Hand-over note after a visit to a screening laboratory.

They need a four-axis robot arm for the bench that carries microplates between racks and instruments, overnight and unattended.

- Plates are the standard format: 127.76 x 85.48 mm, 14.35 mm high, with or without a lid, up to 200 g. Above the flange the body is 80.5 to 82.3 mm across one way and 122.5 to 124.5 mm the other. Never press on it with more than 25 N.
- Some instruments take a plate short side first, others long side first. The robot must change over by itself. Bench space is short.
- Stations stand all round it, with plate centres up to 530 mm from the middle of the base. Plates are held at heights from 20 mm below the mounting face (it stands on a riser) to 540 mm above. It must always be free to go the short way to the next station. Bottom to top in 2 s at most.
- Their nests leave about 0.3 mm free on each side of a plate.
- Base at most 400 mm across. Nothing higher than 900 mm at any time, because of a shelf. At most 30 kg, as two people lift it into place.
- Positions are taught by hand with the power off. The arm must stay at its height, yet go up or down with less than 30 N. A power cut must not drop a plate.
- Supply is 24 V, 5 A at most. Their cable carries power and data and ends in a 15-pin D-sub plug with M3 jack screws.
- Room air of 18 to 35 °C. Surfaces are wiped with 70% ethanol, and drops get spilled.

We expect 200 a year and aim at a factory cost of 4,500 euros. We are a small machine builder who cuts metal and assembles on benches. Tooling for the whole product may cost 20,000 euros, and two people will assemble it.

The designer's answer:

**What the stations ask of the arm**

The farthest plate centre is 530 mm out. Links of 218 and 204 mm and a grip point 175 mm beyond the wrist reach 597 mm. At 530 mm the elbow is still bent to about 115 degrees, so the joints can steer a straight entry.

Worst load: the moving arm weighs 2.9 kg. Put it all 300 mm out, with a 200 g plate at 597 mm. The lift rail's face is 85 mm behind the tower's axis, so it sees 28.8 N x 0.385 m + 2 N x 0.68 m = 12.5 N m.

**Main choices**

| Question | Chosen | Alternative | Why it loses |
|---|---|---|---|
| What turns at the base | the whole tower | fixed column, shoulder on the lift | the links cannot pass the column, so stations behind it are lost |
| What holds the lift | belt and counterweight | belt and brake | 28.8 N x 11.5 mm = 0.33 N m to hold, over half the motor's 0.6 N m; the brake must be released for teaching |
| Changing the hold | fixed nest on the tower's axis | station on the bench | takes a plate's place on a short bench |
| Joint reduction | toothed belts | strain-wave gears | stiffer, but three would take a large share of 4,500 euros |
| Covers | cast resin | injection moulding | a steel mould for a 729 mm tower cover alone should exceed the tooling budget |

**A tower that never unwinds**

One crossed-roller bearing, 55 x 120 x 15 mm, carries weight and tilt. The motor rides on the turntable and walks round a fixed 180-tooth wheel with a 24-tooth pulley: 7.5 to 1, or 4.5 N m. Supply and data cross a slip ring, so there is no end stop.

The nest stands still on a post through this ring. The triangle of 218, 204 and 175 mm closes, so the gripper can stand over the axis. A quarter turn of the tower then offers it the plate's other sides.

A plate's corners reach 77 mm from the axis. The tower's front slot is 54 mm wide at y = 70 mm, so its edges lie at 75 mm and would be hit. At the foot the slot is 74 mm wide, and its edges lie at 79 mm.

**A lift that rests without power**

The spine is one extruded section, with a 15 mm rail in front and a chamber for the counterweight behind. Carriage and counterweight hang on opposite runs of one belt. The weight is 2.60 kg against 2.93 kg. With a plate the difference is 5.2 N, and guide, shoes, belt and motor should drag about 11 N (an estimate).

Stroke is 635 mm. At each end the carriage and the weight meet their own rubber buffers, so the belt does not have to stop either mass.

**Elbow and wrist that pass under**

The forearm hangs below the upper arm and the gripper below the forearm. The wrist end sweeps 232.5 mm from the elbow axis; the upper arm's deep belly begins at 235 mm. Both joints can therefore turn endlessly, as long as the gripper is kept clear of the tower. Slip rings sit in their hollow shafts.

Each joint has two 25 x 37 x 7 mm angular-contact bearings on either side of a 1.5 mm lip. The belt wheel clamps the inner rings and preloads the pair. Reductions are 60:14 at the elbow and 42:14 at the wrist.

**The hand**

One screw with right- and left-hand threads closes two sliders on a 9 mm ball rail. The pads open from 79 to 135 mm, so either side of a plate fits. At 20 N the 6 x 6 mm finger sees 20 x 62 / 36 = 34 MPa at its knee. Wide open, the sliders stop against the frame.

The screw is single-start and climbs 1 mm in a turn at 4.5 mm pitch diameter, so it locks itself from a friction of 1 / (3.14 x 4.5) = 0.07. With 2 mm a turn it would need about 0.14, and a plastic nut on a smooth screw may stay below that.

**Making 200 a year**

| Pieces | Material | Process | What it asks |
|---|---|---|---|
| Base, turntable, links, carriage, belt clamps, nest, wheels, gripper frame | aluminium 6061-T6 | milled | round inside corners, few set-ups |
| Post, joint shafts | aluminium 6061-T6 | turned | fits cut in one chucking |
| Spine, strips | aluminium 6063-T6 | extruded, sawn, milled | one section, even walls, screw ports |
| Decks, small plates | aluminium 5052-H32 | laser-cut | flat, one thickness each |
| Covers, cap, band, patch | cast polyurethane | cast in resin | thin walls, bosses for screws |
| Counterweight; trim plates, stop bar | mild steel S235 | sawn and milled; laser-cut | stock sizes, zinc plating |
| Shoes | acetal | laser-cut | flat |
| Sliders; gears | brass C360 | milled; turned and hobbed | clean fine threads and teeth |
| Fingers | stainless steel 304 | laser-cut, drilled | flat, 6 mm thick |
| Pads | polyurethane rubber | moulded | one direction of draw |
| Boards | FR4 | etched, reflowed | plugs within reach |

The tower's resin covers swell more than the spine. Their M4 screws therefore pass 5.2 mm holes.

**Bought in**

Bearings, ball guides, belts, small pulleys, servos with their drives, the grip motor, lead screw and nuts, slip rings, energy chain, camera and D-sub socket are bought.

**Building it up**

1. Socket, post, slip ring, belt wheel and bearing go on the base, and the tower belt is laid round the wheel.
2. The spine gets its lift drive, rail, carriage, counterweight, lift belt and controller, then the turntable.
3. The tower goes on the bearing. Its motor is dropped into the belt's loop and drawn back 5 mm or more to tighten it. The nest follows.
4. The second person builds upper arm, forearm and gripper aside. They are screwed to the carriage as one.
5. The arm's hood, the tower's covers, band, cap and fingers go on last.

**Against the brief**

| Target | Verdict |
|---|---|
| Plate sizes | met: pads open 79 to 135 mm |
| 200 g | to be tested in motion; at rest, 5 N a pad and friction of 0.3 hold 3 N against 2 N |
| At most 25 N | to be tested; motor current sets 5 to 20 N |
| Change of hold | to be tested; the reach closes, but a wide-open finger enters the foot of the tower's slot with only about 1 mm to spare; opening to just 131 mm there would add 2 mm |
| 530 mm out | met: 597 mm |
| Heights −20 to 540 mm | met: −32 to 603 mm; the lowest only with the arm stretched out beyond the base, straight out from 177 + 28 + 175 = 380 mm; ask whether low stations stand nearer |
| All round, the short way | met: the tower has no end stop |
| 2 s bottom to top | to be tested; with a plate, 5.7 kg x 2 m/s² + 16 N of drag and imbalance = 27 N, or 0.31 of 0.6 N m |
| Nests with 0.3 mm a side | to be tested with a stiffer elbow; warming from 18 to 35 °C adds up to 530 mm x 0.000023 x 17 = 0.21 mm, which the control must correct |
| Base 400 mm | met: 356 mm across its pads, without the plug |
| Height 900 mm | met on a riser of up to 100 mm: 797 mm, for the cap and for the arm at the top; the riser's height is to be asked |
| 30 kg | met: under 25 kg |
| Stays put, moves under 30 N | to be tested; about 20 N to start |
| Plate held in a power cut | to be tested |
| 24 V, 5 A | to be tested; the motors' ratings add up to 89 W, or 3.7 A, plus losses; the wires are laid out for 2.8 A, so the control must cap the sum |
| 15-pin plug | met in fit: 15-pin socket with M3 jack screws; the cable's pin-out and data signals are to be asked |
| 18 to 35 °C, ethanol | to be tested on paint and glued pads; spilled drops stay open |
| Overnight, unattended | not shown; the life of belts, slip rings and lead nuts is to be worked out |
| 4,500 euros, 20,000 euros of tooling | not costed, quotes are needed; belts, resin covers and bought guides serve both |

Weak spots, all still open:

- Belt give at the elbow is the main risk for the nests. The plate is 379 mm from the joint and the wheel's radius is 28.6 mm, so 0.02 mm of give becomes 0.26 mm. The other belts add to it. The elbow needs a wider belt or an encoder of its own.
- The grip screw is slow. With its motor at 400 rpm and gears of 32:26, each jaw moves 5.4 mm/s, so the full 28 mm takes 5.2 s.
- Nothing seals the lift's slot. Wipers protect only the ball block. Spilled drops can reach rail and belt: it needs a cover strip, which isn't in the model yet.
- The flat wrist motor must be built to order, which works against the cost aim; a stock one must be sought.
- Without power, only friction holds the tower's angle. How far it coasts in a power cut must be worked out.

design.py (build123d, millimetres) builds the pieces and their assembly, and ends with product, the parts list, where each made piece names the folder of its shop programs. Part 1 of 3:

FILE: design.py
"""Four-axis microplate mover: a tower that turns on a low base, a lift, an elbow, a wrist and a two-finger gripper."""
from math import acos, asin, atan2, cos, degrees, hypot, pi, radians, sin, sqrt, tan
from typing import NamedTuple

from build123d import *


# Base and turntable; heights are above the bench
BASE_R, BASE_H, BASE_TURN = 176, 29, -11.5
PAD_R, PAD_W, RIM_CORNER = 178, 50, 0.5
POCKET_R, POCKET_Z, POCKET_FROM, POCKET_TO, ARCH_H, ARCH_TO = 158, 11, 8, 33, 6, 30
BOLT_R, BOLT_ANGLE = 168, 15
WELL_R, FLOOR_Z, SEAT_Z, DUCT_W, DUCT_Z = 153.5, 8, 17, 8, 4
SOCKET_ANGLE, SOCKET_R, SOCKET_Z = 45, 172, 15
MAIN_BORE, MAIN_D, MAIN_H, MAIN_RACE = 55, 120, 15, 86  # crossed-roller bearing
SEAL_LAND, SEAL_D, SEAL_T, SEAL_ROOM, SEAL_GROOVE = 80, 92, 1.2, 2, 0.5  # its seals, one in a recess of each face
SEAL_LIP_L, SEAL_LIP_T, SEAL_TIP, SEAL_PRESS = 2, 0.5, 0.25, 0.15  # their lips, and the interference a side
SEAL_Z = (SEAT_Z + SEAL_ROOM / 2, SEAT_Z + MAIN_H - SEAL_ROOM / 2)
POST_D, POST_Z, STEM_Z, RING_D, RING_TOP, RING_PINS = 20, 6, 31, 42, 33, [(18, 0), (-18, 0)]  # centre post, the nest's stem on it, and the slip ring round both
TABLE_R, TABLE_Z, TABLE_TOP, TABLE_EDGE = 177, 30, 38, 3
HUB_R, HUB_W, HUB_TOP, BEVEL_ANGLE = 77.5, 108, 40.5, 43
COLLAR_R, COLLAR_T, COLLAR_TOP = 62, 3, 42  # it keeps spills from the bearing and the slip ring
STEP_R, STEP_Y, STEP_Z, ACCESS_Y = 174, 65.5, 44, 82
TUNNEL_Y, TUNNEL_LEFT, TUNNEL_RIGHT, TUNNEL_TOP = 136, -55, 66, 38.5  # wire way under the turntable
NEST_R, NEST_Z, NEST_FLOOR, NEST_TOP, NEST_LEAD = 73, 41, 46, 50.5, 1.2
SIDE_FENCE, END_FENCE = (42, 57), (16, 24)  # where each of the eight begins and ends along its wall
NEST_L, NEST_W = 128.4, 86.2  # SBS nest, for a plate of 127.76 x 85.48

# Tower
TOWER_Y, TOWER_R, TOWER_TOP, COVER_WALL, COVER_EDGE, COVER_GAP = 70, 174, 774, 3, 5, 0.5
TOWER_LEAN = 0.3  # of its round back
BLUE_SIDE = [(136, STEP_Z), (83, 400), (60, TOWER_TOP)]
GREY_SIDE = [(-95, STEP_Z), (-109, 450), (-100, TOWER_TOP)]
RIBS = [78 + 40 * k for k in range(17)]
RIB_W, RIB_DEPTH, VENT_X, VENT_H = 4, 1, -34, 7
BAND_H, CAP_TOP, CAP_CROWN, CAP_PEAK, SKIN = 7, 797, 650, (15, 75), 2.5
SLOT_W, STRIP_W, STRIP_H = 54, 13.5, 8
GATE_W, GATE_TOP = 74, 80  # the slot is wider at its foot, where it passes the corners of a plate in the nest
STRIPS = [Pos(s * (SLOT_W + STRIP_W) / 2, TOWER_Y) for s in (-1, 1)] + [Pos(-6, TOWER_R) * Rot(0, 0, 180)]
SPINE_LEFT, SPINE_RIGHT, SPINE_FRONT, SPINE_BACK, SPINE_WALL = -41, 55, 78.5, 163, 5
WEB_Y, WEB_T = 100, 6
PORTS = [(46, 83), (-45.5, 79), (-45.5, 150), (24, 163)]  # screw ports
RAIL_W, RAIL_Z, RAIL_TOP = 15, 48, 772
RAIL_HOLES = [754 - 60 * k for k in range(12)]
BLOCK_Y, BLOCK_Z, BLOCK_W, BLOCK_L, BLOCK_GAP = 72, 160.5, 34, 61, 4.3  # the length is over the wipers
WIPER_T, WIPER_INSET, WIPER_LIP_L, WIPER_LIP_T, WIPER_PRESS = 2, 0.5, 1, 0.8, 0.2  # one on each end of the block; its lip, and the interference a side
LIFT_DOWN, LIFT_UP, KEEPER_Y = -74, 561, 79.5  # the pads go from 32 below the mounting face to 603 above it
STOP, STOP_L, BUFFER_D, BUFFER_L, STOP_BAR_Z = (-24.5, 85.5), 20, 12, 20, 776  # the lift's buffers, on a post and under a bar
SENSOR_X, SENSOR_Z = 21, 759
BELT_X, BELT_Y, DRIVE_Z, IDLER_Z, CLAMP_Z = -23.5, 106, 66, 771, 176  # lift belt
CLAMP_TEETH, CLAMP_T, CLAMP_GAP, CLAMP_RISE = 12, 4.6, 1.1, 8.5  # its clamps; that of the weight sits above the weight's middle
WEIGHT_X, WEIGHT_Y, WEIGHT_Z, WEIGHT_W, WEIGHT_T, WEIGHT_L = 7, 132.5, 652.5, 80, 50, 80
SHOE_T, SHOE_PLAY, TRIMS, TRIM_T, TRIM_Y = 3, 0.5, 4, 3, (-24.5, 20.5)
BUFFER_X, BUFFER_Y, BUFFER_ROOM, BUFFER_PROUD = 14, 18, 16, 4.5  # a buffer is sunk in each end of the weight, and stands proud of its shoe
PULLEY_ROOM = (30, 26)  # across and deep
FEED_Y, FEED_Z, FEED_SIZE, LUG_X = 91, 440, (40, 16), 22.5  # the window where the arm's cable enters the spine, and the lug that holds its other end
CHAIN_H, CHAIN_W, CHAIN_BEND_Z, BRACKET_L = 8, 10.7, 101, 19  # energy chain

# Toothed belts, HTD 3M; they and the bought pulleys are drawn without teeth
PITCH, BELT_T, GROOVE_D, GROOVE_DEPTH, TOOTH_R = 3, 1.3, 1.9, 1.25, 0.35
BASE_TEETH, DRIVE_TEETH, ELBOW_TEETH, WRIST_TEETH, PINION_TEETH = 180, 24, 60, 42, 14
TOWER_MOTOR, TOWER_BELT_Z, ELBOW_MOTOR, WRIST_MOTOR = (82, 98), 22, (0, 200), (6, 113)
BASE_WHEEL_Z, ELBOW_WHEEL_Z, WRIST_WHEEL_Z, BASE_WHEEL_BORE = (SEAT_Z, SEAT_Z + 9.8), (-1.9, 7.9), (1, 8), 132
SLACKEN, TIGHTEN, MOTOR_PLATE_SIZE, MOTOR_PLATE_T = 5, 1.5, (58, 42), 3  # a motor slides in to take its belt, and out to tension it
DRIVE_HUB, WIDE_HUB, PINION_HUB = (16, -11.8, -5.8), (13, 5.8, 10.3), (13, 4.3, 8.8)  # diameter and ends, from the belt's middle
ELBOW_WINDOW, WRIST_WINDOW, SEAT_BOSS_D = 17, 15, 43  # in the links' floors: for the wide pinion's flange, for the pinion's hub, and round the elbow's upper bearing
SERVO_W, SERVO_L, FLAT_MOTORS = 42, 50, {"Elbow": (49, 34, 0), "Wrist": (45, 15, 22)}  # diameter, length, and the pod for a driver at the side

# Links; each has its origin on top of the bearings at its outer end, and +y points to its root
UPPER_ARM, FOREARM, ELBOW_Z, WRIST_Z, GRIPPER_Z = 218, 204, 175, 122.5, 106
ELBOW_POSE, WRIST_POSE = 172, 22
BEARING_BORE, BEARING_D, BEARING_H, LIP_T = 25, 37, 7, 1.5  # a pair of 71805 back to back, preloaded against the link's lip between them
NOSE_Z, SEAT_D = -2 * BEARING_H - LIP_T, BEARING_D + 0.03
DECK_Z, DECK_T, TRAY_WALL, ROOT_WALL, SHAFT_TOP, SHAFT_BORE, SHOULDER_D, KEY_D = 9, 2, 2.5, 4, -2, 13, 28, 7
CAPSULE_Z = -19  # the slip rings reach through the bearings, and their leads start below the link
ARM_W, ARM_L, ARM_Z, ELBOW_D, NOSE_TOP, NOSE_STEP = 66, 280, -7, 74, 2.5, 2.5
HOOD_L, HOOD_W, HOOD_FLARE, HOOD_TAPER, HOOD_NOTCH, HOOD_CROWN = 284, 120, (11.5, 0.5), 3, 15, (235, 61, 2000, 290)
HOOD_SEAM = [(HOOD_NOTCH, -8.5), (120, -4.5), (HOOD_L + 1, -3.5)]
BELLY_Z, BULGE_R, BULGE_Z = -11, 235, -45
FORE_BOW, FORE_INSET, FORE_Z, WRIST_D, FORE_CROWN = (750, 480), 3.5, -3, 57, (165, 31, 1900, 290)
FORE_SEAM = [(-40, 2.6), (26, 2.6), (70, -0.5), (FOREARM + 40, -1.5)]
FORE_BELLY_Z, PATCH_FROM, PATCH_TO, PATCH_Z, PATCH_TAPER = -6.5, 56, 157, 23, 20
BARB_W, BARB = 10, [(-2, 1), (-0.1, 1), (-0.1, 0), (0.4, -0.5), (-0.4, -2), (-2, -2)]
FLANGE_Z, FLANGE_T, HUB_D = -24.5, 8, 40
SHELL_FLAT = ELBOW_Z + FLANGE_Z - WRIST_Z - 0.3
HUB_Z, WIRE_SLOT_W, WIRE_SLOT_H = WRIST_Z + DECK_Z - ELBOW_Z, 9, 13

# Gripper; the origin is on the wrist axis, on top of the lid, and +y points to the plate
NECK_W, HEAD_W, HEAD_ROOT, HEAD_REAR, HEAD_FRONT, HEAD_BOW, GRIPPER_H, GRIPPER_WALL = 56, 122, 44.5, 48, 89, 95, 39, 2
HEAD_CORNER, HOUSING_TOP, HOUSING_TAPER, LID_DRAFT, LID_CROWN = 3.5, -9.5, 6, 0.5, (0, 0, 2600, 1400)
GRIPPER_SEAM = [(-40, -12.5), (100, HOUSING_TOP)]
KEEL_Y, HEEL = 66, (-30, -31)  # the belly is level before the first, and curves up to the second
LEDGE_Z, SCOOP_Y, SCOOP_R = -23.5, 86.5, 52  # the bowed front is hollowed under the camera's windows
CAMERA_Y, WINDOW_W, WINDOWS = 90, 7, [(-9, -21, -8.3), (0, -19.5, -9.8), (9, -21, -8.3)]  # for lamp, lens and aimer: middle, sill and head
EXIT_FROM, EXIT_TO, EXIT_Z = 65, 85, -30  # the fingers come out here
FRAME_TOP, FRAME_Z, CHEEK_X, CHEEK_T, CHEEK_Z, BOSS_Z = -5, -9, 50.5, 3, -31.2, -26
GUIDE_Y, GUIDE_W, GUIDE_L = 62.5, 20, 29  # the ball blocks, size 9
SCREW_Y, SCREW_Z, GEAR_M, GEAR_TEETH, MOTOR_TEETH, GEAR_W, GEAR_RISE = 64, -27.9, 0.5, 32, 26, 2, 16
SCREW_D, SCREW_PITCH, STARTS, NUT_D, NUT_PITCH, NUT_L, NUT_HEAD = 5, 1, 1, 7, 0.5, 12, 4  # Tr5 x 1, which locks itself; the nuts screw into the sliders
JOURNAL_D, JOURNAL_FLAT, RELIEF_D, BUSH_D, BUSH_SEAT, DROP_IN_W, BOND_GAP, BACKLASH = 3, 1, 3.6, 5, 5.1, 3.4, 0.02, 0.05
PASS_Y, PASS_Z, PASS_R = 74, -19.6, 2  # the ball blocks run out through the cheeks here
GEAR_SPAN, GEAR_X, WRIST_FOOT = GEAR_M * (GEAR_TEETH + MOTOR_TEETH) / 2, CHEEK_X + CHEEK_T + 0.3, GRIPPER_Z + FRAME_TOP - WRIST_Z
SLIDER_X, SLIDER_Z, SLIDER_H, SLIDER_HALF, SLIDER_BACK, SLIDER_REACH = 18, -19, 13.5, 8, 9, 29.5
JAW_SHUT, JAW_OPEN = GUIDE_L / 2 - SLIDER_X, CHEEK_X - SLIDER_HALF - SLIDER_X  # the pads close to 79 and open to 135
ROOT_Y, ROOT_Z, ROOT_W, ROOT_H = 78.5, -34, 12, 5  # the face on which a finger is pinned and screwed
GRIP_Y, KNEE_Y, FINGER_T, FINGER_Z, PAD_L, PAD_T = 175, 113, 6, -61, 50, 4.5

UP, DOWN, LEFT, RIGHT, FRONT, BACK = Rot(0, 0, 0), Rot(180, 0, 0), Rot(0, -90, 0), Rot(0, 90, 0), Rot(90, 0, 0), Rot(-90, 0, 0)
BASE = Rot(0, 0, BASE_TURN)
SOCKET = Rot(0, 0, SOCKET_ANGLE) * Location(Plane((SOCKET_R, 0, SOCKET_Z), (0, 1, 0), (1, 0, 0)))
SLEEVE_SCREW = Pos(13, 0, FLOOR_Z + 4) * RIGHT
TOWER_DRIVE = Pos(*TOWER_MOTOR, TABLE_TOP) * Rot(0, 180, 0)
MOTOR_PLATE, PLATE_SLIDE = Pos(*TOWER_MOTOR, TABLE_TOP - MOTOR_PLATE_T), degrees(atan2(*TOWER_MOTOR[::-1]))
LIFT_DRIVE = Pos(SPINE_LEFT, BELT_Y, DRIVE_Z) * RIGHT
IDLER = Pos(SPINE_LEFT, BELT_Y, IDLER_Z) * LEFT
WEIGHT = Pos(WEIGHT_X, WEIGHT_Y, WEIGHT_Z)
CONTROLLER = Location(Plane((SPINE_RIGHT + 6, 116, 250), (0, 1, 0), (1, 0, 0)))
ARM = Pos(0, -UPPER_ARM, ELBOW_Z)
ELBOW = ARM * Rot(0, 0, ELBOW_POSE)
FORE = ELBOW * Pos(0, -FOREARM, WRIST_Z - ELBOW_Z)
WRIST = FORE * Rot(0, 0, WRIST_POSE)
GRIPPER = WRIST * Pos(0, 0, GRIPPER_Z - WRIST_Z)
ELBOW_DRIVE, WRIST_DRIVE = (Pos(*at, DECK_Z + DECK_T) * Rot(0, 180, 0) for at in (ELBOW_MOTOR, WRIST_MOTOR))
GRIP_DRIVE = Pos(CHEEK_X, SCREW_Y + GEAR_SPAN * cos(radians(GEAR_RISE)), SCREW_Z + GEAR_SPAN * sin(radians(GEAR_RISE))) * RIGHT
GRIP_SCREW, GRIP_SHAFT = Pos(0, SCREW_Y, SCREW_Z) * RIGHT * Rot(0, 0, 90 + GEAR_RISE), GRIP_DRIVE * Rot(0, 0, 90 + GEAR_RISE + 180 / MOTOR_TEETH)
GRIP_BOARD = Pos(0, 25, -12) * Rot(0, 180, 0)
MOUNTS = [Pos(SPINE_RIGHT, y, z) * RIGHT for y, z in ((142, 150), (112, 150), (127, 150), (106, 340), (106, FEED_Z - 25))]  # of the cable ties
CABLE_D, LEAD_D, CLIP_T, ARM_DUCT = 3.5, 1.6, 1, (35, 130)  # clips for the power wires and the limit switch's leads; ends of the duct on the arm's deck
CABLE_CLIPS = [*[BASE * Rot(0, 0, SOCKET_ANGLE + 180) * Pos(-r, 0, DUCT_Z) for r in (133, 85, 38)], *[Pos(0, y, TUNNEL_TOP) * Rot(0, 0, 90) * DOWN for y in (42, 110)],
               *[Pos(x, TUNNEL_Y + y, TUNNEL_TOP) * Rot(0, 0, turn) * DOWN for x, y, turn in ((42, -3.5, 0), (40, 3.5, 180), (-35, 3.5, 180))]]
LEAD_CLIPS = [*[Pos(42, WEB_Y, z) * FRONT * Rot(0, 0, -90) for z in (735, 610, 485)], Pos(SPINE_RIGHT, 85, 390) * RIGHT]
BRACKETS = [Pos(SPINE_RIGHT - SPINE_WALL, FEED_Y + 2.5, FEED_Z - 30) * LEFT, Pos(LUG_X, FEED_Y + 2.5, ELBOW_Z - 6) * RIGHT * Rot(0, 0, 180)]
BLOCK_ENDS = [Pos(0, 0, BLOCK_Z) * Rot(0, turn, 0) * Pos(0, 0, BLOCK_L / 2 - WIPER_T) for turn in (0, 180)]
CARRIAGE_Z, CARRIAGE_TOP, CLAMP_L = BLOCK_Z - 20.5, BLOCK_Z + 19.5, CLAMP_TEETH * PITCH
HOOK_Z, HOOK_TOP = STEP_Z + STOP_L + BUFFER_L - LIFT_DOWN, STOP_BAR_Z - BUFFER_L - LIFT_UP
MAGNET = Pos(LUG_X - 2.5, WEB_Y - 5, CARRIAGE_TOP)  # it trips the lift's limit switch
JAWS = [Pos(s * SLIDER_X, 0, 0) for s in (1, -1)]
ROOTS = [Pos(s * SLIDER_REACH, ROOT_Y, ROOT_Z) * way for s, way in ((1, RIGHT), (-1, LEFT))]
NUTS = [Pos(-s * SLIDER_BACK, SCREW_Y, SCREW_Z) * way for s, way in ((1, LEFT), (-1, RIGHT))]
ADD, CUT, KEEP = Mode.ADD, Mode.SUBTRACT, Mode.INTERSECT
THREAD_PITCH = {1.6: 0.35, 2: 0.4, 2.5: 0.45, 3: 0.5, 4: 0.7, 5: 0.8, 6: 1}
CLEARANCE = {1.6: 1.8, 2: 2.4, 2.5: 2.9, 3: 3.4, 4: 4.5, 5: 5.5}


def polar(r, angle):
    return r * cos(radians(angle)), r * sin(radians(angle))


def around(r, n, start=0):
    return [polar(r, start + 360 * k / n) for k in range(n)]


def both_sides(*spots):
    return [(s * x, y) for x, y in spots for s in (1, -1)]


def level(spots, z, way=UP):
    return [Pos(x, y, z) * way for x, y in spots]


def tip_r(teeth):
    return teeth * PITCH / (2 * pi) - 0.38


def disc(d, z0, z1, mode=ADD):
    with Locations((0, 0, (z0 + z1) / 2)):
        Cylinder(d / 2, abs(z1 - z0), mode=mode)


def block(x0, x1, y0, y1, z0, z1, mode=ADD):
    with Locations(((x0 + x1) / 2, (y0 + y1) / 2, (z0 + z1) / 2)):
        Box(abs(x1 - x0), abs(y1 - y0), abs(z1 - z0), mode=mode)


def prism(face, z0, z1, mode=ADD, taper=0):
    extrude(Pos(0, 0, z0) * face, z1 - z0, (0, 0, 1), taper=taper, mode=mode)


def outline(*corners):
    """A face through corners (x, y), or (x, y, radius) where they are rounded."""
    with BuildSketch() as face:
        Polygon(*[c[:2] for c in corners], align=None)
        for x, y, r in (c for c in corners if len(c) == 3):
            fillet(face.vertices().sort_by_distance((x, y, 0))[0], r)
    return face.sketch


def symmetric(*half):
    return outline(*half, *[(-c[0], *c[1:]) for c in half[::-1]])


def motor_slot(width, angle=90):
    """The way of something round that slides with a motor; the angle points away from the belt's wheel."""
    with BuildSketch() as face, Locations(polar((TIGHTEN - SLACKEN) / 2, angle)):
        SlotCenterToCenter(SLACKEN + TIGHTEN, width, rotation=angle)
    return face.sketch


def cut_beyond(line, z, rise=0):
    """Cuts away all between a line of (y, z) points, lifted by rise, and the height z."""
    extrude(Plane.YZ * outline(*[(y, h + rise) for y, h in line], (line[-1][0], z), (line[0][0], z)), 80, both=True, mode=CUT)


CLAMPS = [Pos(BELT_X, BELT_Y + s * (tip_r(DRIVE_TEETH) + BELT_T), z) * way for s, z, way in ((-1, CLAMP_Z, BACK), (1, WEIGHT_Z + CLAMP_RISE, FRONT * Rot(0, 0, 180)))]
WEIGHT_ENDS = [Pos(0, 0, WEIGHT_L / 2), Pos(0, 0, -WEIGHT_L / 2) * Rot(0, 180, 0)]
WEIGHT_BUFFERS = [end * Pos(s * BUFFER_X, BUFFER_Y, SHOE_T + BUFFER_PROUD - BUFFER_L) for end, s in zip(WEIGHT_ENDS, (1, -1))]
SERVO_HOLES, FLAT_HOLES, ARM_HOLES = both_sides((15.5, 15.5), (15.5, -15.5)), around(15, 3, 90), both_sides((24, 250), (24, 271))
ARM_BOSSES, FORE_BOSSES = both_sides((29, 62), (29, 150), (29, 215)), [(-14.5, 78), (31, 78), (-21, 168), (31, 168)]
HOOD_POSTS, POST_H, SHOE_HOLES = both_sides((17, 23), (46.5, 273)), 25, both_sides((25, 10))
POST_TOP = DECK_Z + DECK_T + POST_H
CONTROLLER_HOLES, GRIP_BOARD_HOLES = both_sides((25, 40), (25, -40)), both_sides((18, 0))
CONTROLLER_SIZE, GRIP_BOARD_SIZE, BOARD_T, BOARD_CORNER = (60, 90), (44, 34), 1.6, 2
CAP, BUTTON, SUNK, PAN = "ISO4762", "ISO7380", "ISO10642", "ISO7045"


class Screws(NamedTuple):
    """A set of like screws. Places lie on the tapped face, z out of it; grip is what they clamp; frames carry the set into the product."""
    kind: str
    d: float
    length: float
    grip: float
    places: list
    frames: list = [UP]

    def head_d(self):
        return {CAP: 1.5 * self.d + 1, BUTTON: 1.9 * self.d, SUNK: 2.24 * self.d, PAN: {3: 5.6}.get(self.d, 2 * self.d)}[self.kind]

    def tap(self, through=0):
        pitch = THREAD_PITCH[self.d]
        depth = self.length - self.grip + 2 * pitch
        with Locations(*self.places):
            disc(self.d, -(through or depth), 0, CUT)
            if not through:
                disc(self.d - pitch, -depth - 3 * pitch, 0, CUT)

    def clear(self, recess=0):
        with Locations(*self.places):
            disc(CLEARANCE[self.d], 0, self.grip, CUT)
            if self.kind == SUNK:
                with Locations((0, 0, self.grip - self.head_d() / 4)):
                    Cone(0, self.head_d() / 2, self.head_d() / 2, mode=CUT)
            if recess:
                disc(self.head_d() if self.kind == SUNK else round(2 * self.head_d() + 1.4) / 2, self.grip, self.grip + recess, CUT)


class Dowels(NamedTuple):
    """A set of like pins, each pressed half way into the face on which its place lies."""
    d: float
    length: float
    places: list
    frames: list

    def seat(self):
        with Locations(*self.places):
            disc(self.d, -self.length / 2 - 1, 0, CUT)

    def clear(self, through):
        with Locations(*self.places):
            disc(self.d, 0, through, CUT)

    def hole_and_slot(self, through):
        """The second pin lies in a slot that points at the first."""
        with Locations(self.places[0]):
            disc(self.d, 0, through, CUT)
        with BuildSketch() as slot:
            SlotCenterToCenter(SLOT_GIVE, self.d + SLOT_PLAY)
        with Locations(self.places[1]):
            add(extrude(slot.sketch, through, mode=Mode.PRIVATE), mode=CUT)


FINGERS = [GRIPPER * jaw * root for jaw, root in zip(JAWS, ROOTS)]
SLOT_PLAY, SLOT_GIVE = 0.02, 1  # of a pin, across and along its slot
DOWELS = {
    "Hub dowel": Dowels(5, 12, level(around(14, 2), HUB_Z, DOWN), [ELBOW]),
    "Gripper dowel": Dowels(2, 8, level(around(10, 2), FRAME_TOP, DOWN), [GRIPPER]),
    "Finger dowel": Dowels(2, 10, level(around(4, 2, 90), 0), FINGERS),
}
# Screws and set screws go in with medium threadlocker, which the joins leave out
SCREWS = {
    "Post screw": Screws(CAP, 3, 10, 2.5, level(around(6, 2), POST_Z, DOWN), [BASE]),
    "Nest screw": Screws(CAP, 3, 30, STEM_Z - POST_Z, level(around(6, 2, 90), STEM_Z, DOWN), [BASE]),
    "Inner ring screw": Screws(CAP, 5, 20, 11, level(around(32.5, 8, 22.5), SEAT_Z, DOWN), [BASE]),
    "Outer ring screw": Screws(CAP, 5, 12, 3.3, level(around(52.5, 8, 22.5), SEAT_Z + MAIN_H)),
    "Base wheel screw": Screws(CAP, 4, 12, 5.5, level(around(75, 4), SEAT_Z), [BASE]),
    "Slip ring screw": Screws(CAP, 3, 6, 0, level(RING_PINS, RING_TOP)),  # their heads stand free in holes of the turntable, so the housing floats
    "Socket plate screw": Screws(BUTTON, 3, 8, 1.5, level(both_sides((26.5, 0)), 0), [BASE * SOCKET]),
    "Spine screw": Screws(CAP, 5, 20, 8.5, level(PORTS, STEP_Z, DOWN)),
    "Cap screw": Screws(CAP, 5, 20, BAND_H + 3, level(PORTS, TOWER_TOP)),
    "Rail screw": Screws(CAP, 4, 14, 9.7, [Pos(0, WEB_Y, z) * FRONT for z in RAIL_HOLES[:9:2] + RAIL_HOLES[-1:]]),
    "Tower motor screw": Screws(SUNK, 3, 6, MOTOR_PLATE_T, level(SERVO_HOLES, 0), [TOWER_DRIVE]),
    "Motor plate screw": Screws(BUTTON, 4, 8, MOTOR_PLATE_T, level([(28, -14), (28, 11)], 0), [MOTOR_PLATE]),
    "Sensor screw": Screws(BUTTON, 3, 8, 4, [Pos(SENSOR_X, WEB_Y, SENSOR_Z) * FRONT]),
    "Lift motor screw": Screws(BUTTON, 3, 8, SPINE_WALL, level(SERVO_HOLES, 0), [LIFT_DRIVE]),
    "Idler screw": Screws(BUTTON, 5, 10, 3, [UP], [IDLER]),
    "Idler plate screw": Screws(BUTTON, 4, 8, 3, level([(-24, 11), (-24, -11)], 0), [IDLER]),
    "Clamp screw": Screws(SUNK, 3, 10, CLAMP_T, level([(-7.5, y) for y in (-12, 0, 12)], 0), CLAMPS),
    "Trim screw": Screws(BUTTON, 3, 20, SHOE_T + TRIMS * TRIM_T, level(SHOE_HOLES, 0), [WEIGHT * WEIGHT_ENDS[0]]),
    "Shoe screw": Screws(SUNK, 3, 8, SHOE_T, level(SHOE_HOLES, 0), [WEIGHT * WEIGHT_ENDS[1]]),
    "Bracket screw": Screws(SUNK, 3, 6, 3, [UP], BRACKETS),
    "Controller screw": Screws(BUTTON, 3, 12, 6 + BOARD_T, level(CONTROLLER_HOLES, -6), [CONTROLLER]),
    "Blue lower screw": Screws(CAP, 4, 55, 51, [Pos(SPINE_RIGHT, 97, 183) * RIGHT]),
    "Blue upper screw": Screws(CAP, 4, 10, 5, [Pos(SPINE_RIGHT, 97, 618) * RIGHT]),
    "Grey cover screw": Screws(CAP, 4, 60, 55, [Pos(SPINE_LEFT, 97, z) * LEFT for z in (218, 658)]),
    "Block screw": Screws(CAP, 4, 10, 5.5, [Pos(x, BLOCK_Y, BLOCK_Z + z) * FRONT for x, z in both_sides((13, 13), (13, -13))]),
    "Arm screw": Screws(CAP, 4, 14, 4, level(ARM_HOLES, ARM_Z), [ARM]),
    "Arm deck screw": Screws(BUTTON, 3, 8, DECK_T, level(ARM_BOSSES, DECK_Z), [ARM]),
    "Belly screw": Screws(SUNK, 3, 10, ARM_Z - BELLY_Z, level(ARM_BOSSES[2:], ARM_Z, DOWN), [ARM]),
    "Hood post screw": Screws(SUNK, 3, 6, DECK_T, level(HOOD_POSTS, DECK_Z + DECK_T, DOWN), [ARM]),
    "Hood screw": Screws(BUTTON, 3, 16, 11, level(HOOD_POSTS, POST_TOP), [ARM]),
    "Flat motor screw": Screws(BUTTON, 3, 6, DECK_T, level(FLAT_HOLES, 0), [ARM * ELBOW_DRIVE, FORE * WRIST_DRIVE]),
    "Wheel screw": Screws(SUNK, 3, 10, 5, level(around(9.7, 3, 90), SHAFT_TOP), [ELBOW, WRIST]),
    "Capsule screw": Screws(BUTTON, 3, 6, 2, level(around(9.5, 3, 30), 3), [ELBOW, WRIST]),
    "Hub screw": Screws(CAP, 4, 16, 7.5, level(around(14, 4, 45), HUB_Z, DOWN), [ELBOW]),
    "Forearm deck screw": Screws(BUTTON, 3, 8, DECK_T, level(FORE_BOSSES, DECK_Z), [FORE]),
    "Forearm belly screw": Screws(SUNK, 3, 8, FORE_Z - FORE_BELLY_Z, level(FORE_BOSSES, FORE_Z, DOWN), [FORE]),
    "Shell screw": Screws(SUNK, 3, 25, SHELL_FLAT - DECK_Z, level([(x, FOREARM + y) for x, y in around(28, 3, 90)], DECK_Z), [FORE]),
    "Gripper screw": Screws(BUTTON, 3, 10, FRAME_TOP - FRAME_Z, level(around(9.5, 3, 30), FRAME_TOP, DOWN), [GRIPPER]),
    "Lid screw": Screws(BUTTON, 3, 6, 2.5, level(both_sides((14, 47)), FRAME_TOP), [GRIPPER]),
    "Collar screw": Screws(SUNK, 3, 8, -FRAME_TOP - 0.3, level(both_sides((17, -11)), FRAME_TOP), [GRIPPER]),
    "Housing screw": Screws(SUNK, 3, 12, 6, level([*both_sides((21, 46)), (0, -16.5)], BOSS_Z, DOWN), [GRIPPER]),
    "Grip board screw": Screws(BUTTON, 3, 6, BOARD_T, level(GRIP_BOARD_HOLES, 0), [GRIPPER * GRIP_BOARD]),
    "Grip rail screw": Screws(CAP, 3, 8, 3, level([(x, GUIDE_Y) for x in (-40, 0, 40)], FRAME_Z, DOWN), [GRIPPER]),
    "Slider screw": Screws(CAP, 3, 16, SLIDER_H, level(both_sides((5, GUIDE_Y - 7.5), (5, GUIDE_Y + 7.5)), SLIDER_Z, DOWN), [GRIPPER * j for j in JAWS]),
    "Grip motor screw": Screws(PAN, 1.6, 3, 1.4, level(both_sides((4.5, 0)), 0), [GRIPPER * GRIP_DRIVE]),
    "Camera screw": Screws(SUNK, 2, 8, FRAME_TOP - FRAME_Z, level(both_sides((7, 83)), FRAME_Z), [GRIPPER]),
    "Finger screw": Screws(CAP, 3, 12, FINGER_T, [UP], FINGERS),
}
WIPER_SCREWS = Screws(PAN, 2, 6, WIPER_T, level(both_sides((12, BLOCK_Y + 9)), 0))  # they come fitted to the lift's block


# ---------------------------------------------------------------- base
def sector(r, a0, a1, corner):
    """What lies outside the radius r between two angles."""
    with BuildSketch() as face:
        Polygon((0, 0), polar(2 * BASE_R, a0), polar(2 * BASE_R, a1), align=None)
        Circle(r, mode=CUT)
        fillet(face.vertices().sort_by_distance((0, 0, 0))[:2], corner)
    return face.sketch


def at_corner(p):
    """Whether a point lies on an upright corner of the rim: at a pad, a pocket or an arch."""
    off_pad = 45 - abs(degrees(atan2(p.Y, p.X)) % 90 - 45)
    return hypot(p.X, p.Y) > BASE_R - 0.1 and any(abs(off_pad - angle) < 0.001 for angle in (POCKET_FROM, POCKET_TO, ARCH_TO))


def make_base():
    with BuildPart() as base:
        with BuildSketch():
            Rectangle(2 * PAD_R, PAD_W)
            Rectangle(PAD_W, 2 * PAD_R)
            Circle(PAD_R, mode=KEEP)
            Circle(BASE_R)
            offset(amount=5.5)  # the cutter rounds the pads' roots
            offset(amount=-5.5)
        extrude(amount=BASE_H)
        for pad in range(0, 360, 90):
            for s in (1, -1):
                prism(sector(POCKET_R, *sorted((pad + s * POCKET_FROM, pad + s * POCKET_TO)), 5.5), POCKET_Z, BASE_H, CUT)
                prism(sector(POCKET_R, *sorted((pad + s * POCKET_FROM, pad + s * ARCH_TO)), 5.5), 0, ARCH_H, CUT)
                with Locations(polar(BOLT_R, pad + s * BOLT_ANGLE)):  # M5 bolts to the bench, each through a 6 mm spacer or a riser's lug under the shelf
                    disc(CLEARANCE[5], 0, POCKET_Z, CUT)
        fillet([e for e in base.edges().filter_by(Axis.Z) if at_corner(e.center())], RIM_CORNER)
        disc(2 * WELL_R, FLOOR_Z, BASE_H, CUT)
        disc(178, FLOOR_Z, SEAT_Z)  # seat and spigot of the wheel
        disc(BASE_WHEEL_BORE - 0.15, SEAT_Z, SEAT_Z + 2)
        disc(126, FLOOR_Z, BASE_H, CUT)
        disc(78, FLOOR_Z, SEAT_Z)  # seat and spigot of the bearing's inner ring
        disc(MAIN_BORE - 0.05, SEAT_Z, SEAT_Z + 2)
        disc(48, FLOOR_Z, BASE_H, CUT)
        disc(POST_D, POST_Z, FLOOR_Z, CUT)  # it centres the post
        with Locations((-hypot(*TOWER_MOTOR), 0)):  # window for fitting and tensioning the belt
            disc(48, 0, FLOOR_Z, CUT)
        duct = [(12, -DUCT_W / 2, 3.5), (WELL_R - 12, -DUCT_W / 2), (WELL_R - 12, -21, 5.5), (PAD_R, -21)]
        prism(Rot(0, 0, SOCKET_ANGLE) * outline(*duct, *[(c[0], -c[1], *c[2:]) for c in duct[::-1]]), DUCT_Z, BASE_H, CUT)
        with Locations(SOCKET):
            block(-45, 45, -20, 20, 0, 10, CUT)
            SCREWS["Socket plate screw"].tap()
        SCREWS["Post screw"].clear(5)
        with Locations(*SCREWS["Nest screw"].places):  # their heads pass the base and bear on the post
            disc(6.2, STEM_Z - POST_Z, STEM_Z, CUT)
        SCREWS["Inner ring screw"].clear(6)
        SCREWS["Base wheel screw"].tap()
    return base.part


def socket_shell(grow=0):
    return outline((-12.6 - grow, 4.2 + grow, 2), (-11.2 - grow, -4.2 - grow, 2), (11.2 + grow, -4.2 - grow, 2), (12.6 + grow, 4.2 + grow, 2))


JACKS = both_sides((16.65, 0))


def make_socket_plate():
    with BuildPart() as plate:
        with BuildSketch():
            RectangleRounded(63, 25, 2)
            add(symmetric((13.05, -5.7, 3.3), (15.05, 5.7, 3.3)), mode=CUT)  # D-sub, 15 pins, mounted from the rear: 28.8 x 11.4
            SlotCenterPoint((0, 0), JACKS[0], CLEARANCE[3], mode=CUT)
        extrude(amount=1.5)
        SCREWS["Socket plate screw"].clear()
    return plate.part


def make_post():
    with BuildPart() as post:
        disc(POST_D - 0.05, POST_Z, STEM_Z)
        SCREWS["Post screw"].tap()
        SCREWS["Nest screw"].clear()
    return post.part


def grooves(teeth):
    return around(tip_r(teeth) - GROOVE_DEPTH + GROOVE_D / 2, teeth)


def toothed(teeth):
    """HTD 3M: round grooves, which flare out over the rounded tips of the teeth."""
    with BuildSketch() as face:
        Circle(tip_r(teeth))
        with PolarLocations(grooves(teeth)[0][0], teeth):
            Circle(GROOVE_D / 2, mode=CUT)
        fillet(face.vertices(), TOOTH_R)
    return face.sketch


def make_base_wheel():
    with BuildPart() as wheel:
        prism(toothed(BASE_TEETH), *BASE_WHEEL_Z)
        disc(BASE_WHEEL_BORE, *BASE_WHEEL_Z, CUT)
        SCREWS["Base wheel screw"].clear(5)
    return wheel.part


def motor_plate_plan(grow=0):
    length, width = MOTOR_PLATE_SIZE
    with BuildSketch() as face, Locations(((length - width) / 2, 0)):
        RectangleRounded(length + 2 * grow, width + 2 * grow, 3.5)
    return face.sketch


def make_motor_plate():
    with BuildPart() as plate:
        with BuildSketch():
            add(motor_plate_plan())
            Circle(11.25, mode=CUT)  # NEMA 17
            with Locations(*SCREWS["Motor plate screw"].places):
                add(motor_slot(CLEARANCE[4], PLATE_SLIDE + 180), mode=CUT)
        extrude(amount=MOTOR_PLATE_T)
        with Locations(MOTOR_PLATE.inverse() * TOWER_DRIVE):
            SCREWS["Tower motor screw"].clear()
    return plate.part


def make_turntable():
    with BuildPart() as table:
        disc(2 * TABLE_R, TABLE_Z, TABLE_TOP)
        fillet(table.edges().sort_by(Axis.Z)[-1], TABLE_EDGE)
        with BuildSketch(Plane.XY.offset(TABLE_TOP)) as hub:
            Circle(HUB_R)
            Rectangle(HUB_W, STEP_Y + 1, align=(Align.CENTER, Align.MIN))
            with Locations((0, STEP_Y)):
                Rectangle(2 * STEP_R, STEP_R, align=(Align.CENTER, Align.MIN))
            Circle(STEP_R, mode=KEEP)
            fillet([v for v in hub.vertices() if abs(abs(v.X) - HUB_W / 2) < 0.1], 3.5)
        extrude(amount=STEP_Z - TABLE_TOP)
        cut = [(-TABLE_R, HUB_TOP), (STEP_Y, HUB_TOP), (STEP_Y + STEP_Z - HUB_TOP, STEP_Z), (-TABLE_R, STEP_Z)]
        extrude(Plane.YZ * outline(*cut), TABLE_R, both=True, mode=CUT)
        disc(2 * NEST_R + 2, HUB_TOP, STEP_Z, CUT)
        disc(2 * COLLAR_R, HUB_TOP, COLLAR_TOP)
        disc(2 * (COLLAR_R - COLLAR_T), HUB_TOP, COLLAR_TOP, CUT)
        bevel = outline((HUB_R, TABLE_TOP), (HUB_R, HUB_TOP), (HUB_R - HUB_TOP + TABLE_TOP, HUB_TOP))
        revolve(Rot(0, 0, 180 - BEVEL_ANGLE) * (Plane.XZ * bevel), Axis.Z, 180 + 2 * BEVEL_ANGLE, mode=CUT)
        with Locations(*level(both_sides(polar(HUB_R, BEVEL_ANGLE)), (TABLE_TOP + HUB_TOP) / 2)):  # the bevel runs out beside the neck
            Cone(0, HUB_TOP - TABLE_TOP, HUB_TOP - TABLE_TOP, mode=CUT)
        with Locations(*both_sides((sqrt(BOLT_R**2 - ACCESS_Y**2), ACCESS_Y))):  # a key reaches the bench bolts through these
            disc(9.5, TABLE_Z, STEP_Z, CUT)
        disc(MAIN_D + 0.05, TABLE_Z, SEAT_Z + MAIN_H, CUT)
        disc(92, TABLE_Z, RING_TOP + 0.5, CUT)
        disc(27, TABLE_Z, STEP_Z, CUT)
        with Locations(*RING_PINS):
            disc(6.2, TABLE_Z, STEP_Z, CUT)
        with BuildSketch(Plane.XY.offset(TABLE_Z)):
            SlotCenterPoint((0, (TUNNEL_Y + 22) / 2), (0, TUNNEL_Y), 9)
            SlotCenterPoint(((TUNNEL_LEFT + TUNNEL_RIGHT) / 2, TUNNEL_Y), (TUNNEL_RIGHT, TUNNEL_Y), 14)
        extrude(amount=TUNNEL_TOP - TABLE_Z, mode=CUT)
        with Locations((TUNNEL_LEFT, TUNNEL_Y), (TUNNEL_RIGHT, TUNNEL_Y), (0, RING_D / 2 + 1)):  # the last lies over the slip ring's tags
            disc(14, TABLE_Z, STEP_Z, CUT)
        with BuildSketch(MOTOR_PLATE), Locations(polar((TIGHTEN - SLACKEN) / 2, PLATE_SLIDE)):
            add(motor_plate_plan(3))
        extrude(amount=STEP_Z, mode=CUT)
        with Locations(MOTOR_PLATE):
            disc(38, -STEP_Z, 0, CUT)  # the pulley goes down through here, into the belt's loop
            SCREWS["Motor plate screw"].tap(STEP_Z)
        with Locations(STOP):
            disc(4, TABLE_Z, STEP_Z, CUT)
        SCREWS["Outer ring screw"].clear(6)
        SCREWS["Spine screw"].clear(6)
    return table.part


def make_nest():
    """The regrip station, which stands still on the post: a plain disc with a low fence on each side of the plate's four corners."""
    with BuildPart() as nest:
        disc(2 * NEST_R, NEST_Z, NEST_FLOOR)
        disc(2 * NEST_R - 4, NEST_Z, COLLAR_TOP + 1, CUT)  # its rim is a drip edge outside the turntable's collar
        disc(2 * (COLLAR_R - COLLAR_T - 1), NEST_Z, NEST_FLOOR)
        disc(POST_D - 0.05, STEM_Z, NEST_Z)
        with BuildSketch(Plane.XY.offset(NEST_FLOOR)):
            with GridLocations(sum(SIDE_FENCE), NEST_W + NEST_R, 2, 2):
                Rectangle(SIDE_FENCE[1] - SIDE_FENCE[0], NEST_R)
            with GridLocations(NEST_L + NEST_R, sum(END_FENCE), 2, 2):
                Rectangle(NEST_R, END_FENCE[1] - END_FENCE[0])
            Circle(NEST_R, mode=KEEP)
        extrude(amount=NEST_TOP - NEST_FLOOR)
        with BuildSketch(Plane.XY.offset(NEST_TOP - NEST_LEAD)):
            Rectangle(NEST_L, NEST_W)
        extrude(amount=NEST_LEAD, taper=-45, mode=CUT)
        SCREWS["Nest screw"].tap()
    return nest.part


# ---------------------------------------------------------------- tower
def tee(play=0):
    """The rib that a strip slides over."""
    return symmetric((4 + play, 2.3 - play), (4 + play, 5.3 + play), (2 + play, 5.3 + play), (2 + play, STRIP_H + 3))


def strip_section():
    with BuildSketch() as face:
        with Locations((0, STRIP_H / 2)):
            RectangleRounded(STRIP_W, STRIP_H, 1.5)
        add(tee(0.2), mode=CUT)
    return face.sketch


def make_strip(side=0):
    """Those in front are notched at the foot, on the side toward the slot."""
    with BuildPart() as strip:
        prism(strip_section(), 0, TOWER_TOP - STEP_Z - COVER_GAP)
        if side:
            block(-side * STRIP_W, side * (GATE_W - SLOT_W - STRIP_W) / 2, 0, STRIP_H, 0, GATE_TOP - STEP_Z, CUT)
    return strip.part


def make_left_strip():
    return make_strip(-1)


def make_right_strip():
    return make_strip(1)


def spine_section():
    left, right, lip = SPINE_LEFT + SPINE_WALL, SPINE_RIGHT - SPINE_WALL, (SLOT_W + STRIP_W) / 2 - 2
    chamber = outline(*[(x, y, 1.5) for x, y in ((left, WEB_Y + WEB_T), (right, WEB_Y + WEB_T), (right, SPINE_BACK - 4), (left, SPINE_BACK - 4))])
    with BuildSketch() as face:
        add(outline((SPINE_LEFT, SPINE_FRONT), (SPINE_RIGHT, SPINE_FRONT, 2), (SPINE_RIGHT, SPINE_BACK, 8), (SPINE_LEFT, SPINE_BACK, 5)))
        add(outline((-lip, TOWER_Y), (lip, TOWER_Y), (lip, 82), (right, 82), (right, WEB_Y), (left, WEB_Y, 0.5), (left, 82, 0.5), (-lip, 82)), mode=CUT)
        add([place * tee() for place in STRIPS])
        with Locations((-2, WEB_Y)):  # land for the rail's seat
            Rectangle(RAIL_W + 2, 2)
        with Locations(*PORTS):
            Circle(4.7)
        with Locations(*[(SPINE_LEFT - 1, y + 1) for x, y in PORTS if x < 0]):
            Rectangle(6, 3)
        add(chamber, mode=CUT)
        with Locations(*PORTS):
            Circle(2.1, mode=CUT)
    return face.sketch


def make_spine():
    with BuildPart() as spine:
        prism(spine_section(), STEP_Z, TOWER_TOP)
        block(-RAIL_W / 2, RAIL_W, WEB_Y - 2, WEB_Y, STEP_Z, TOWER_TOP, CUT)  # the rail lies against what is left of the land
        block(-GATE_W / 2 - 2, GATE_W / 2 + 2, TOWER_Y, SPINE_FRONT - 2, STEP_Z, GATE_TOP, CUT)
        with Locations(LIFT_DRIVE, IDLER * DOWN):  # rooms for the pulleys, through wall and web
            disc(PULLEY_ROOM[0], 0, PULLEY_ROOM[1], CUT)
        with Locations(LIFT_DRIVE):
            SCREWS["Lift motor screw"].clear()
            with Locations(*SERVO_HOLES):  # ways in for those screws
                disc(7, SPINE_RIGHT - SPINE_LEFT - SPINE_WALL, SPINE_RIGHT - SPINE_LEFT, CUT)
        with BuildSketch(Pos(SPINE_RIGHT, FEED_Y, FEED_Z) * RIGHT):
            SlotOverall(*FEED_SIZE)
        extrude(amount=-SPINE_WALL, mode=CUT)
        with Locations(BRACKETS[0]):
            SCREWS["Bracket screw"].tap(SPINE_WALL)
            disc(KEY_D, 0, SPINE_RIGHT - SPINE_LEFT, CUT)  # way in for that screw
        with Locations(CLAMPS[0]), Locations(*SCREWS["Clamp screw"].places):  # a key closes the belt's clamp from behind
            disc(KEY_D, 0, SPINE_BACK, CUT)
        with Locations(IDLER):
            SCREWS["Idler plate screw"].tap(SPINE_WALL)
        with Locations(CONTROLLER):
            SCREWS["Controller screw"].tap(SPINE_WALL)
        for name in ("Blue lower screw", "Blue upper screw", "Grey cover screw"):
            SCREWS[name].tap(SPINE_WALL)
        SCREWS["Rail screw"].tap(WEB_T)
        SCREWS["Sensor screw"].tap(WEB_T)
        SCREWS["Spine screw"].tap()
        SCREWS["Cap screw"].tap()
    return spine.part


def make_idler_plate():
    with BuildPart() as plate:
        with BuildSketch():
            with Locations((-9, 0)):
                RectangleRounded(48, 36, 3)
            with Locations(*SCREWS["Idler plate screw"].places):  # it slides up to tension the belt
                SlotOverall(7.5, CLEARANCE[4], mode=CUT)
        extrude(amount=3)
        SCREWS["Idler screw"].clear()
    return plate.part


NOTCH_X, NOTCH_Y = -11.5 - WEIGHT_X, 126 - WEIGHT_Y  # weight and shoes pass the pulleys here


def buffer_bay(width):
    """Round a buffer of the weight at the origin, and on past the weight's back."""
    with BuildSketch() as face:
        SlotCenterPoint((0, BUFFER_D / 2), (0, 0), width)
    return face.sketch

def make_counterweight():
    with BuildPart() as weight:
        Box(WEIGHT_W, WEIGHT_T, WEIGHT_L)
        face = CLAMPS[1].position.Y - WEIGHT_Y
        block(-WEIGHT_W, NOTCH_X, -WEIGHT_T, face, -WEIGHT_L, WEIGHT_L, CUT)
        for s in (1, -1):
            room = outline((-WEIGHT_W, CLAMP_RISE + s * CLAMP_L / 2), (NOTCH_X, CLAMP_RISE + s * CLAMP_L / 2, 5.5), (NOTCH_X, s * WEIGHT_L), (-WEIGHT_W, s * WEIGHT_L))
            extrude(Plane.XZ.offset(-face) * room, NOTCH_Y - face, (0, 1, 0), mode=CUT)
        with Locations(WEIGHT.inverse() * CLAMPS[1]):
            SCREWS["Clamp screw"].tap()
        with Locations(*WEIGHT_ENDS):
            SCREWS["Shoe screw"].tap()
        for seat in WEIGHT_BUFFERS:
            extrude(seat * buffer_bay(BUFFER_ROOM), BUFFER_L, seat.z_axis.direction, mode=CUT)
        Screws(CAP, 4, 6, 0, WEIGHT_BUFFERS).tap()  # for the buffers' M4 studs
    return weight.part


def notched_plate(half, front, back, thickness, screws, side=1):
    corners = [(NOTCH_X, front), (half, front), (half, back), (-half, back), (-half, NOTCH_Y), (NOTCH_X, NOTCH_Y)]
    with BuildPart() as plate:
        prism(outline(*[(side * x, y, 2) for x, y in corners]), 0, thickness)
        prism(Pos(side * BUFFER_X, BUFFER_Y) * buffer_bay(BUFFER_ROOM), 0, thickness, CUT)
        SCREWS[screws].clear()
    return plate.part


def shoe(screws, side):
    """It slides in the spine's chamber."""
    x, y = (SPINE_RIGHT - SPINE_LEFT) / 2 - SPINE_WALL - SHOE_PLAY, (SPINE_BACK - 4 - WEB_Y - WEB_T) / 2 - SHOE_PLAY
    return notched_plate(x, -y, y, SHOE_T, screws, side)


def make_upper_shoe():
    return shoe("Trim screw", 1)


def make_lower_shoe():
    return shoe("Shoe screw", -1)


def make_trim_plate():
    """A stack of these brings the counterweight to within 0.3 kg of the arm's 2.9."""
    return notched_plate(WEIGHT_W / 2, *TRIM_Y, TRIM_T, "Trim screw")


def make_belt_clamp():
    """It squeezes the belt's back by 0.2 and fences both its edges; at the carriage each end of the belt lies in six grooves."""
    with BuildPart() as clamp:
        block(-11.5, 6, -CLAMP_L / 2, CLAMP_L / 2, 0, CLAMP_T)
        block(-4.7, 4.7, -CLAMP_L, CLAMP_L, 0, CLAMP_GAP, CUT)
        with BuildSketch(), Locations((2.7, 0)), GridLocations(0, PITCH, 1, CLAMP_TEETH):
            SlotOverall(16, GROOVE_D)
        extrude(amount=CLAMP_GAP + GROOVE_DEPTH, mode=CUT)
        SCREWS["Clamp screw"].clear()
    return clamp.part


def make_carriage():
    """The hook on its left carries the belt's clamp and meets both buffers."""
    rear, shelf, lug = ARM_L - UPPER_ARM + 0.5, ELBOW_Z + ARM_Z, CLAMPS[0].position.Y
    side, gap = SLOT_W / 2 - 1, BLOCK_W / 2 + 0.5
    with BuildPart() as carriage:
        prism(outline((-29, 26, 2), (-19, 26, 2), (-19, rear, 7.5), (19, rear, 7.5), (19, 26, 2), (29, 26, 2), (29, rear), (side, rear + 5, 7.5), (side, 75), (LUG_X, 84, 7.5), (LUG_X, 98.5, 1),
                      (gap, 98.5), (gap, 83), (-gap, 83), (-gap, lug), (-34, lug), (-34, 83), (-side, 83, 7.5), (-side, rear + 5, 7.5), (-29, rear)), CARRIAGE_Z, HOOK_TOP)
        block(-gap, gap, BLOCK_Y, WEB_Y, CARRIAGE_Z, HOOK_TOP, CUT)
        block(-40, 0, BLOCK_Y, WEB_Y, CARRIAGE_Z, HOOK_Z, CUT)
        prism(outline((-40, 0), (40, 0), (40, WEB_Y), (-gap, WEB_Y), (-gap, BLOCK_Y), (-40, BLOCK_Y)), CARRIAGE_TOP, HOOK_TOP, CUT)
        block(-30, 30, 0, rear, shelf, HOOK_TOP, CUT)
        with Locations(MAGNET):
            disc(3.1, -4, 0, CUT)
        SCREWS["Block screw"].clear(8)
        with Locations(ARM):
            SCREWS["Arm screw"].tap()
        with Locations(BRACKETS[1]):
            SCREWS["Bracket screw"].tap(LUG_X - gap)
        with Locations(CLAMPS[0]):
            SCREWS["Clamp screw"].tap()
    return carriage.part


def tower_body(inset=0):
    with BuildPart() as body:
        with Locations((0, 0, (STEP_Z + TOWER_TOP) / 2)):
            Cone(TOWER_R - inset, TOWER_R - inset - TOWER_LEAN, TOWER_TOP - STEP_Z)
        block(-200, 200, -200, TOWER_Y + inset, 0, CAP_TOP, CUT)
        with BuildSketch(Plane.XZ):
            with BuildLine():
                blue = Spline([(x - inset, z) for x, z in BLUE_SIDE])
                grey = Spline([(x + inset, z) for x, z in GREY_SIDE])
                Line(blue @ 0, grey @ 0)
                Line(blue @ 1, grey @ 1)
            make_face()
        extrude(amount=200, both=True, mode=KEEP)
        fillet([e for e in body.edges() if e.length > 700], COVER_EDGE - inset)
    return body.part


def tower_cover(side, screws):
    """One side of the tower's skin, from the front strip round to the rear one, with its bosses."""
    front, rear = side * (SLOT_W / 2 + STRIP_W + COVER_GAP), STRIPS[2].position.X + side * (STRIP_W / 2 + COVER_GAP)
    with BuildPart() as cover:
        add(tower_body())
        with BuildPart(mode=CUT):
            add(tower_body(COVER_WALL))
            with Locations(*[p for s in screws for p in s.places]):
                disc(13, 0, 90, CUT)
        prism(outline((front, 0), (front, 120), (rear, 120), (rear, 200), (-side * 200, 200), (-side * 200, 0)), 0, CAP_TOP, CUT)
        block(-200, 200, 0, 200, STEP_Z + COVER_GAP, TOWER_TOP - COVER_GAP, KEEP)
        for s in screws:
            with Locations(*s.places):  # wide, as the resin shrinks and swells more than the spine
                disc(5.2, 0, s.grip, CUT)
                disc(8.5, s.grip, s.grip + 12, CUT)
    return cover.part


def make_blue_cover():
    with BuildPart() as cover:
        add(tower_cover(1, [SCREWS["Blue lower screw"], SCREWS["Blue upper screw"]]))
        vee = outline((RIB_DEPTH, 0), (-RIB_DEPTH, RIB_W), (-RIB_DEPTH, -RIB_W))
        front = extrude(Plane.YZ * Pos(TOWER_Y, 0) * vee, 150, (1, 0, 0), mode=Mode.PRIVATE)
        rear = revolve(Plane.XZ * Pos(TOWER_R, 0) * Rot(0, 0, 180) * vee, Axis.Z, 95, mode=Mode.PRIVATE)
        with Locations(*[(0, 0, z) for z in RIBS]):
            add(front, mode=CUT)
            add(rear, mode=CUT)
    return cover.part


def make_grey_cover():
    with BuildPart() as cover:
        add(tower_cover(-1, [SCREWS["Grey cover screw"]]))
        with BuildPart(mode=CUT):
            with BuildSketch(Plane.XZ), Locations(*[(VENT_X - 50, z) for z in RIBS]):
                SlotOverall(100, VENT_H)
            extrude(amount=-TOWER_R)
            disc(2 * (TOWER_R - 2 * COVER_WALL), 0, CAP_TOP, CUT)
    return cover.part


def tower_plan(grow=0):
    with BuildSketch() as face:
        Circle(TOWER_R + grow)
        x0, x1, y = GREY_SIDE[-1][0] - grow, BLUE_SIDE[-1][0] + grow, TOWER_Y - grow
        add(outline((x0, y), (x1, y), (x1, 200), (x0, 200)), mode=KEEP)
        fillet(face.vertices(), COVER_EDGE + grow)
    return face.sketch


def stop_bar_plan(grow=0):
    left, right, front, back = -52 - grow, 53 + grow, 74 - grow, 91 + grow
    return outline((left, front, 2), (right, front, 2), (right, back, 2), (-35, back, 2), (-39, back - 5, 2), (left, back - 5, 2))


def make_stop_bar():
    """It lies in the band, under the cap's two front screws, and takes the blow on the upper buffer."""
    with BuildPart() as bar:
        prism(stop_bar_plan(), STOP_BAR_Z, TOWER_TOP + BAND_H)
        with Locations(STOP):
            disc(4, TOWER_TOP, CAP_TOP, CUT)
        SCREWS["Cap screw"].clear()
    return bar.part


def make_band():
    with BuildPart() as band:
        prism(tower_plan(1), TOWER_TOP, TOWER_TOP + BAND_H)
        fillet(band.edges().filter_by(Plane.XY), 1.5)
        with BuildSketch(Plane.XY.offset(TOWER_TOP)) as window:  # the trim plates rise through it; a tongue beside the cap's rear screw meets the weight's buffer
            with Locations((WEIGHT_X, WEIGHT_Y + sum(TRIM_Y) / 2)):
                RectangleRounded(WEIGHT_W + 4, TRIM_Y[1] - TRIM_Y[0] + 4, 3)
            tongue = (WEIGHT_X + BUFFER_X, WEIGHT_Y + BUFFER_Y, 0)
            add(Pos(tongue) * buffer_bay(BUFFER_D + 1), mode=CUT)
            fillet(window.vertices().group_by(Axis.Y)[-1].sort_by_distance(tongue)[:2], 1.5)
        extrude(amount=BAND_H, mode=CUT)
        prism(outline((-48, 87, 2), (-15, 87, 2), (-15, 125), (-48, 125, 2)), TOWER_TOP, CAP_TOP, CUT)  # for the idler
        prism(stop_bar_plan(0.4), STOP_BAR_Z, CAP_TOP, CUT)
        with Locations(STOP):
            disc(BUFFER_D + 2, TOWER_TOP, CAP_TOP, CUT)
        SCREWS["Cap screw"].clear()
    return band.part


def cap_body(inset=0):
    with BuildPart() as body:
        prism(tower_plan(-inset), TOWER_TOP + BAND_H, CAP_TOP + 1)
        with Locations(Pos(*CAP_PEAK, CAP_TOP - CAP_CROWN) * RIGHT):
            Sphere(CAP_CROWN - inset, mode=KEEP)
        if not inset:
            fillet(body.faces().filter_by(GeomType.SPHERE).edges(), 1.5)
    return body.part


def make_cap():
    with BuildPart() as cap:
        add(cap_body())
        with BuildPart(mode=CUT):
            add(cap_body(SKIN))
            with Locations(*PORTS):
                disc(15, TOWER_TOP, CAP_TOP, CUT)
        SCREWS["Cap screw"].clear(15)
    return cap.part


# ---------------------------------------------------------------- upper arm and forearm
def link_plan(width, length):
    with BuildSketch() as face:
        Circle(width / 2)
        Rectangle(width, length, align=(Align.CENTER, Align.MIN))
    return face.sketch


def forearm_plan(inset=0):
    """Round at wrist and elbow, and bowed between by two arcs that touch both ends."""
    r0, r1, ends = WRIST_D / 2, ELBOW_D / 2, []
    with BuildSketch() as face:
        with BuildLine():
            for side, bow in ((1, FORE_BOW[0]), (-1, -FORE_BOW[1])):
                y = ((bow - r0) ** 2 - (bow - r1) ** 2 + FOREARM**2) / (2 * FOREARM)
                centre = Vector(-sqrt((bow - r0) ** 2 - y**2), y)
                a, b = (Vector(0, h) + (Vector(0, h) - centre).normalized() * side * (r - inset) for h, r in ((0, r0), (FOREARM, r1)))
                RadiusArc(a, b, -abs(bow - inset))
                ends.append((a, b))
            ThreePointArc(ends[0][0], (0, inset - r0), ends[1][0])
            ThreePointArc(ends[0][1], (0, FOREARM + r1 - inset), ends[1][1])
        make_face()
    return face.sketch


def forearm_span(inset, y0, y1, corner):
    with BuildSketch() as face:
        add(forearm_plan(inset))
        add(symmetric((60, y0), (60, y1)), mode=KEEP)
        fillet([v for v in face.vertices() if min(abs(v.Y - y0), abs(v.Y - y1)) < 0.01], corner)
    return face.sketch


def hub_room(drive, width):
    return Pos(drive.position.X, drive.position.Y) * motor_slot(width)
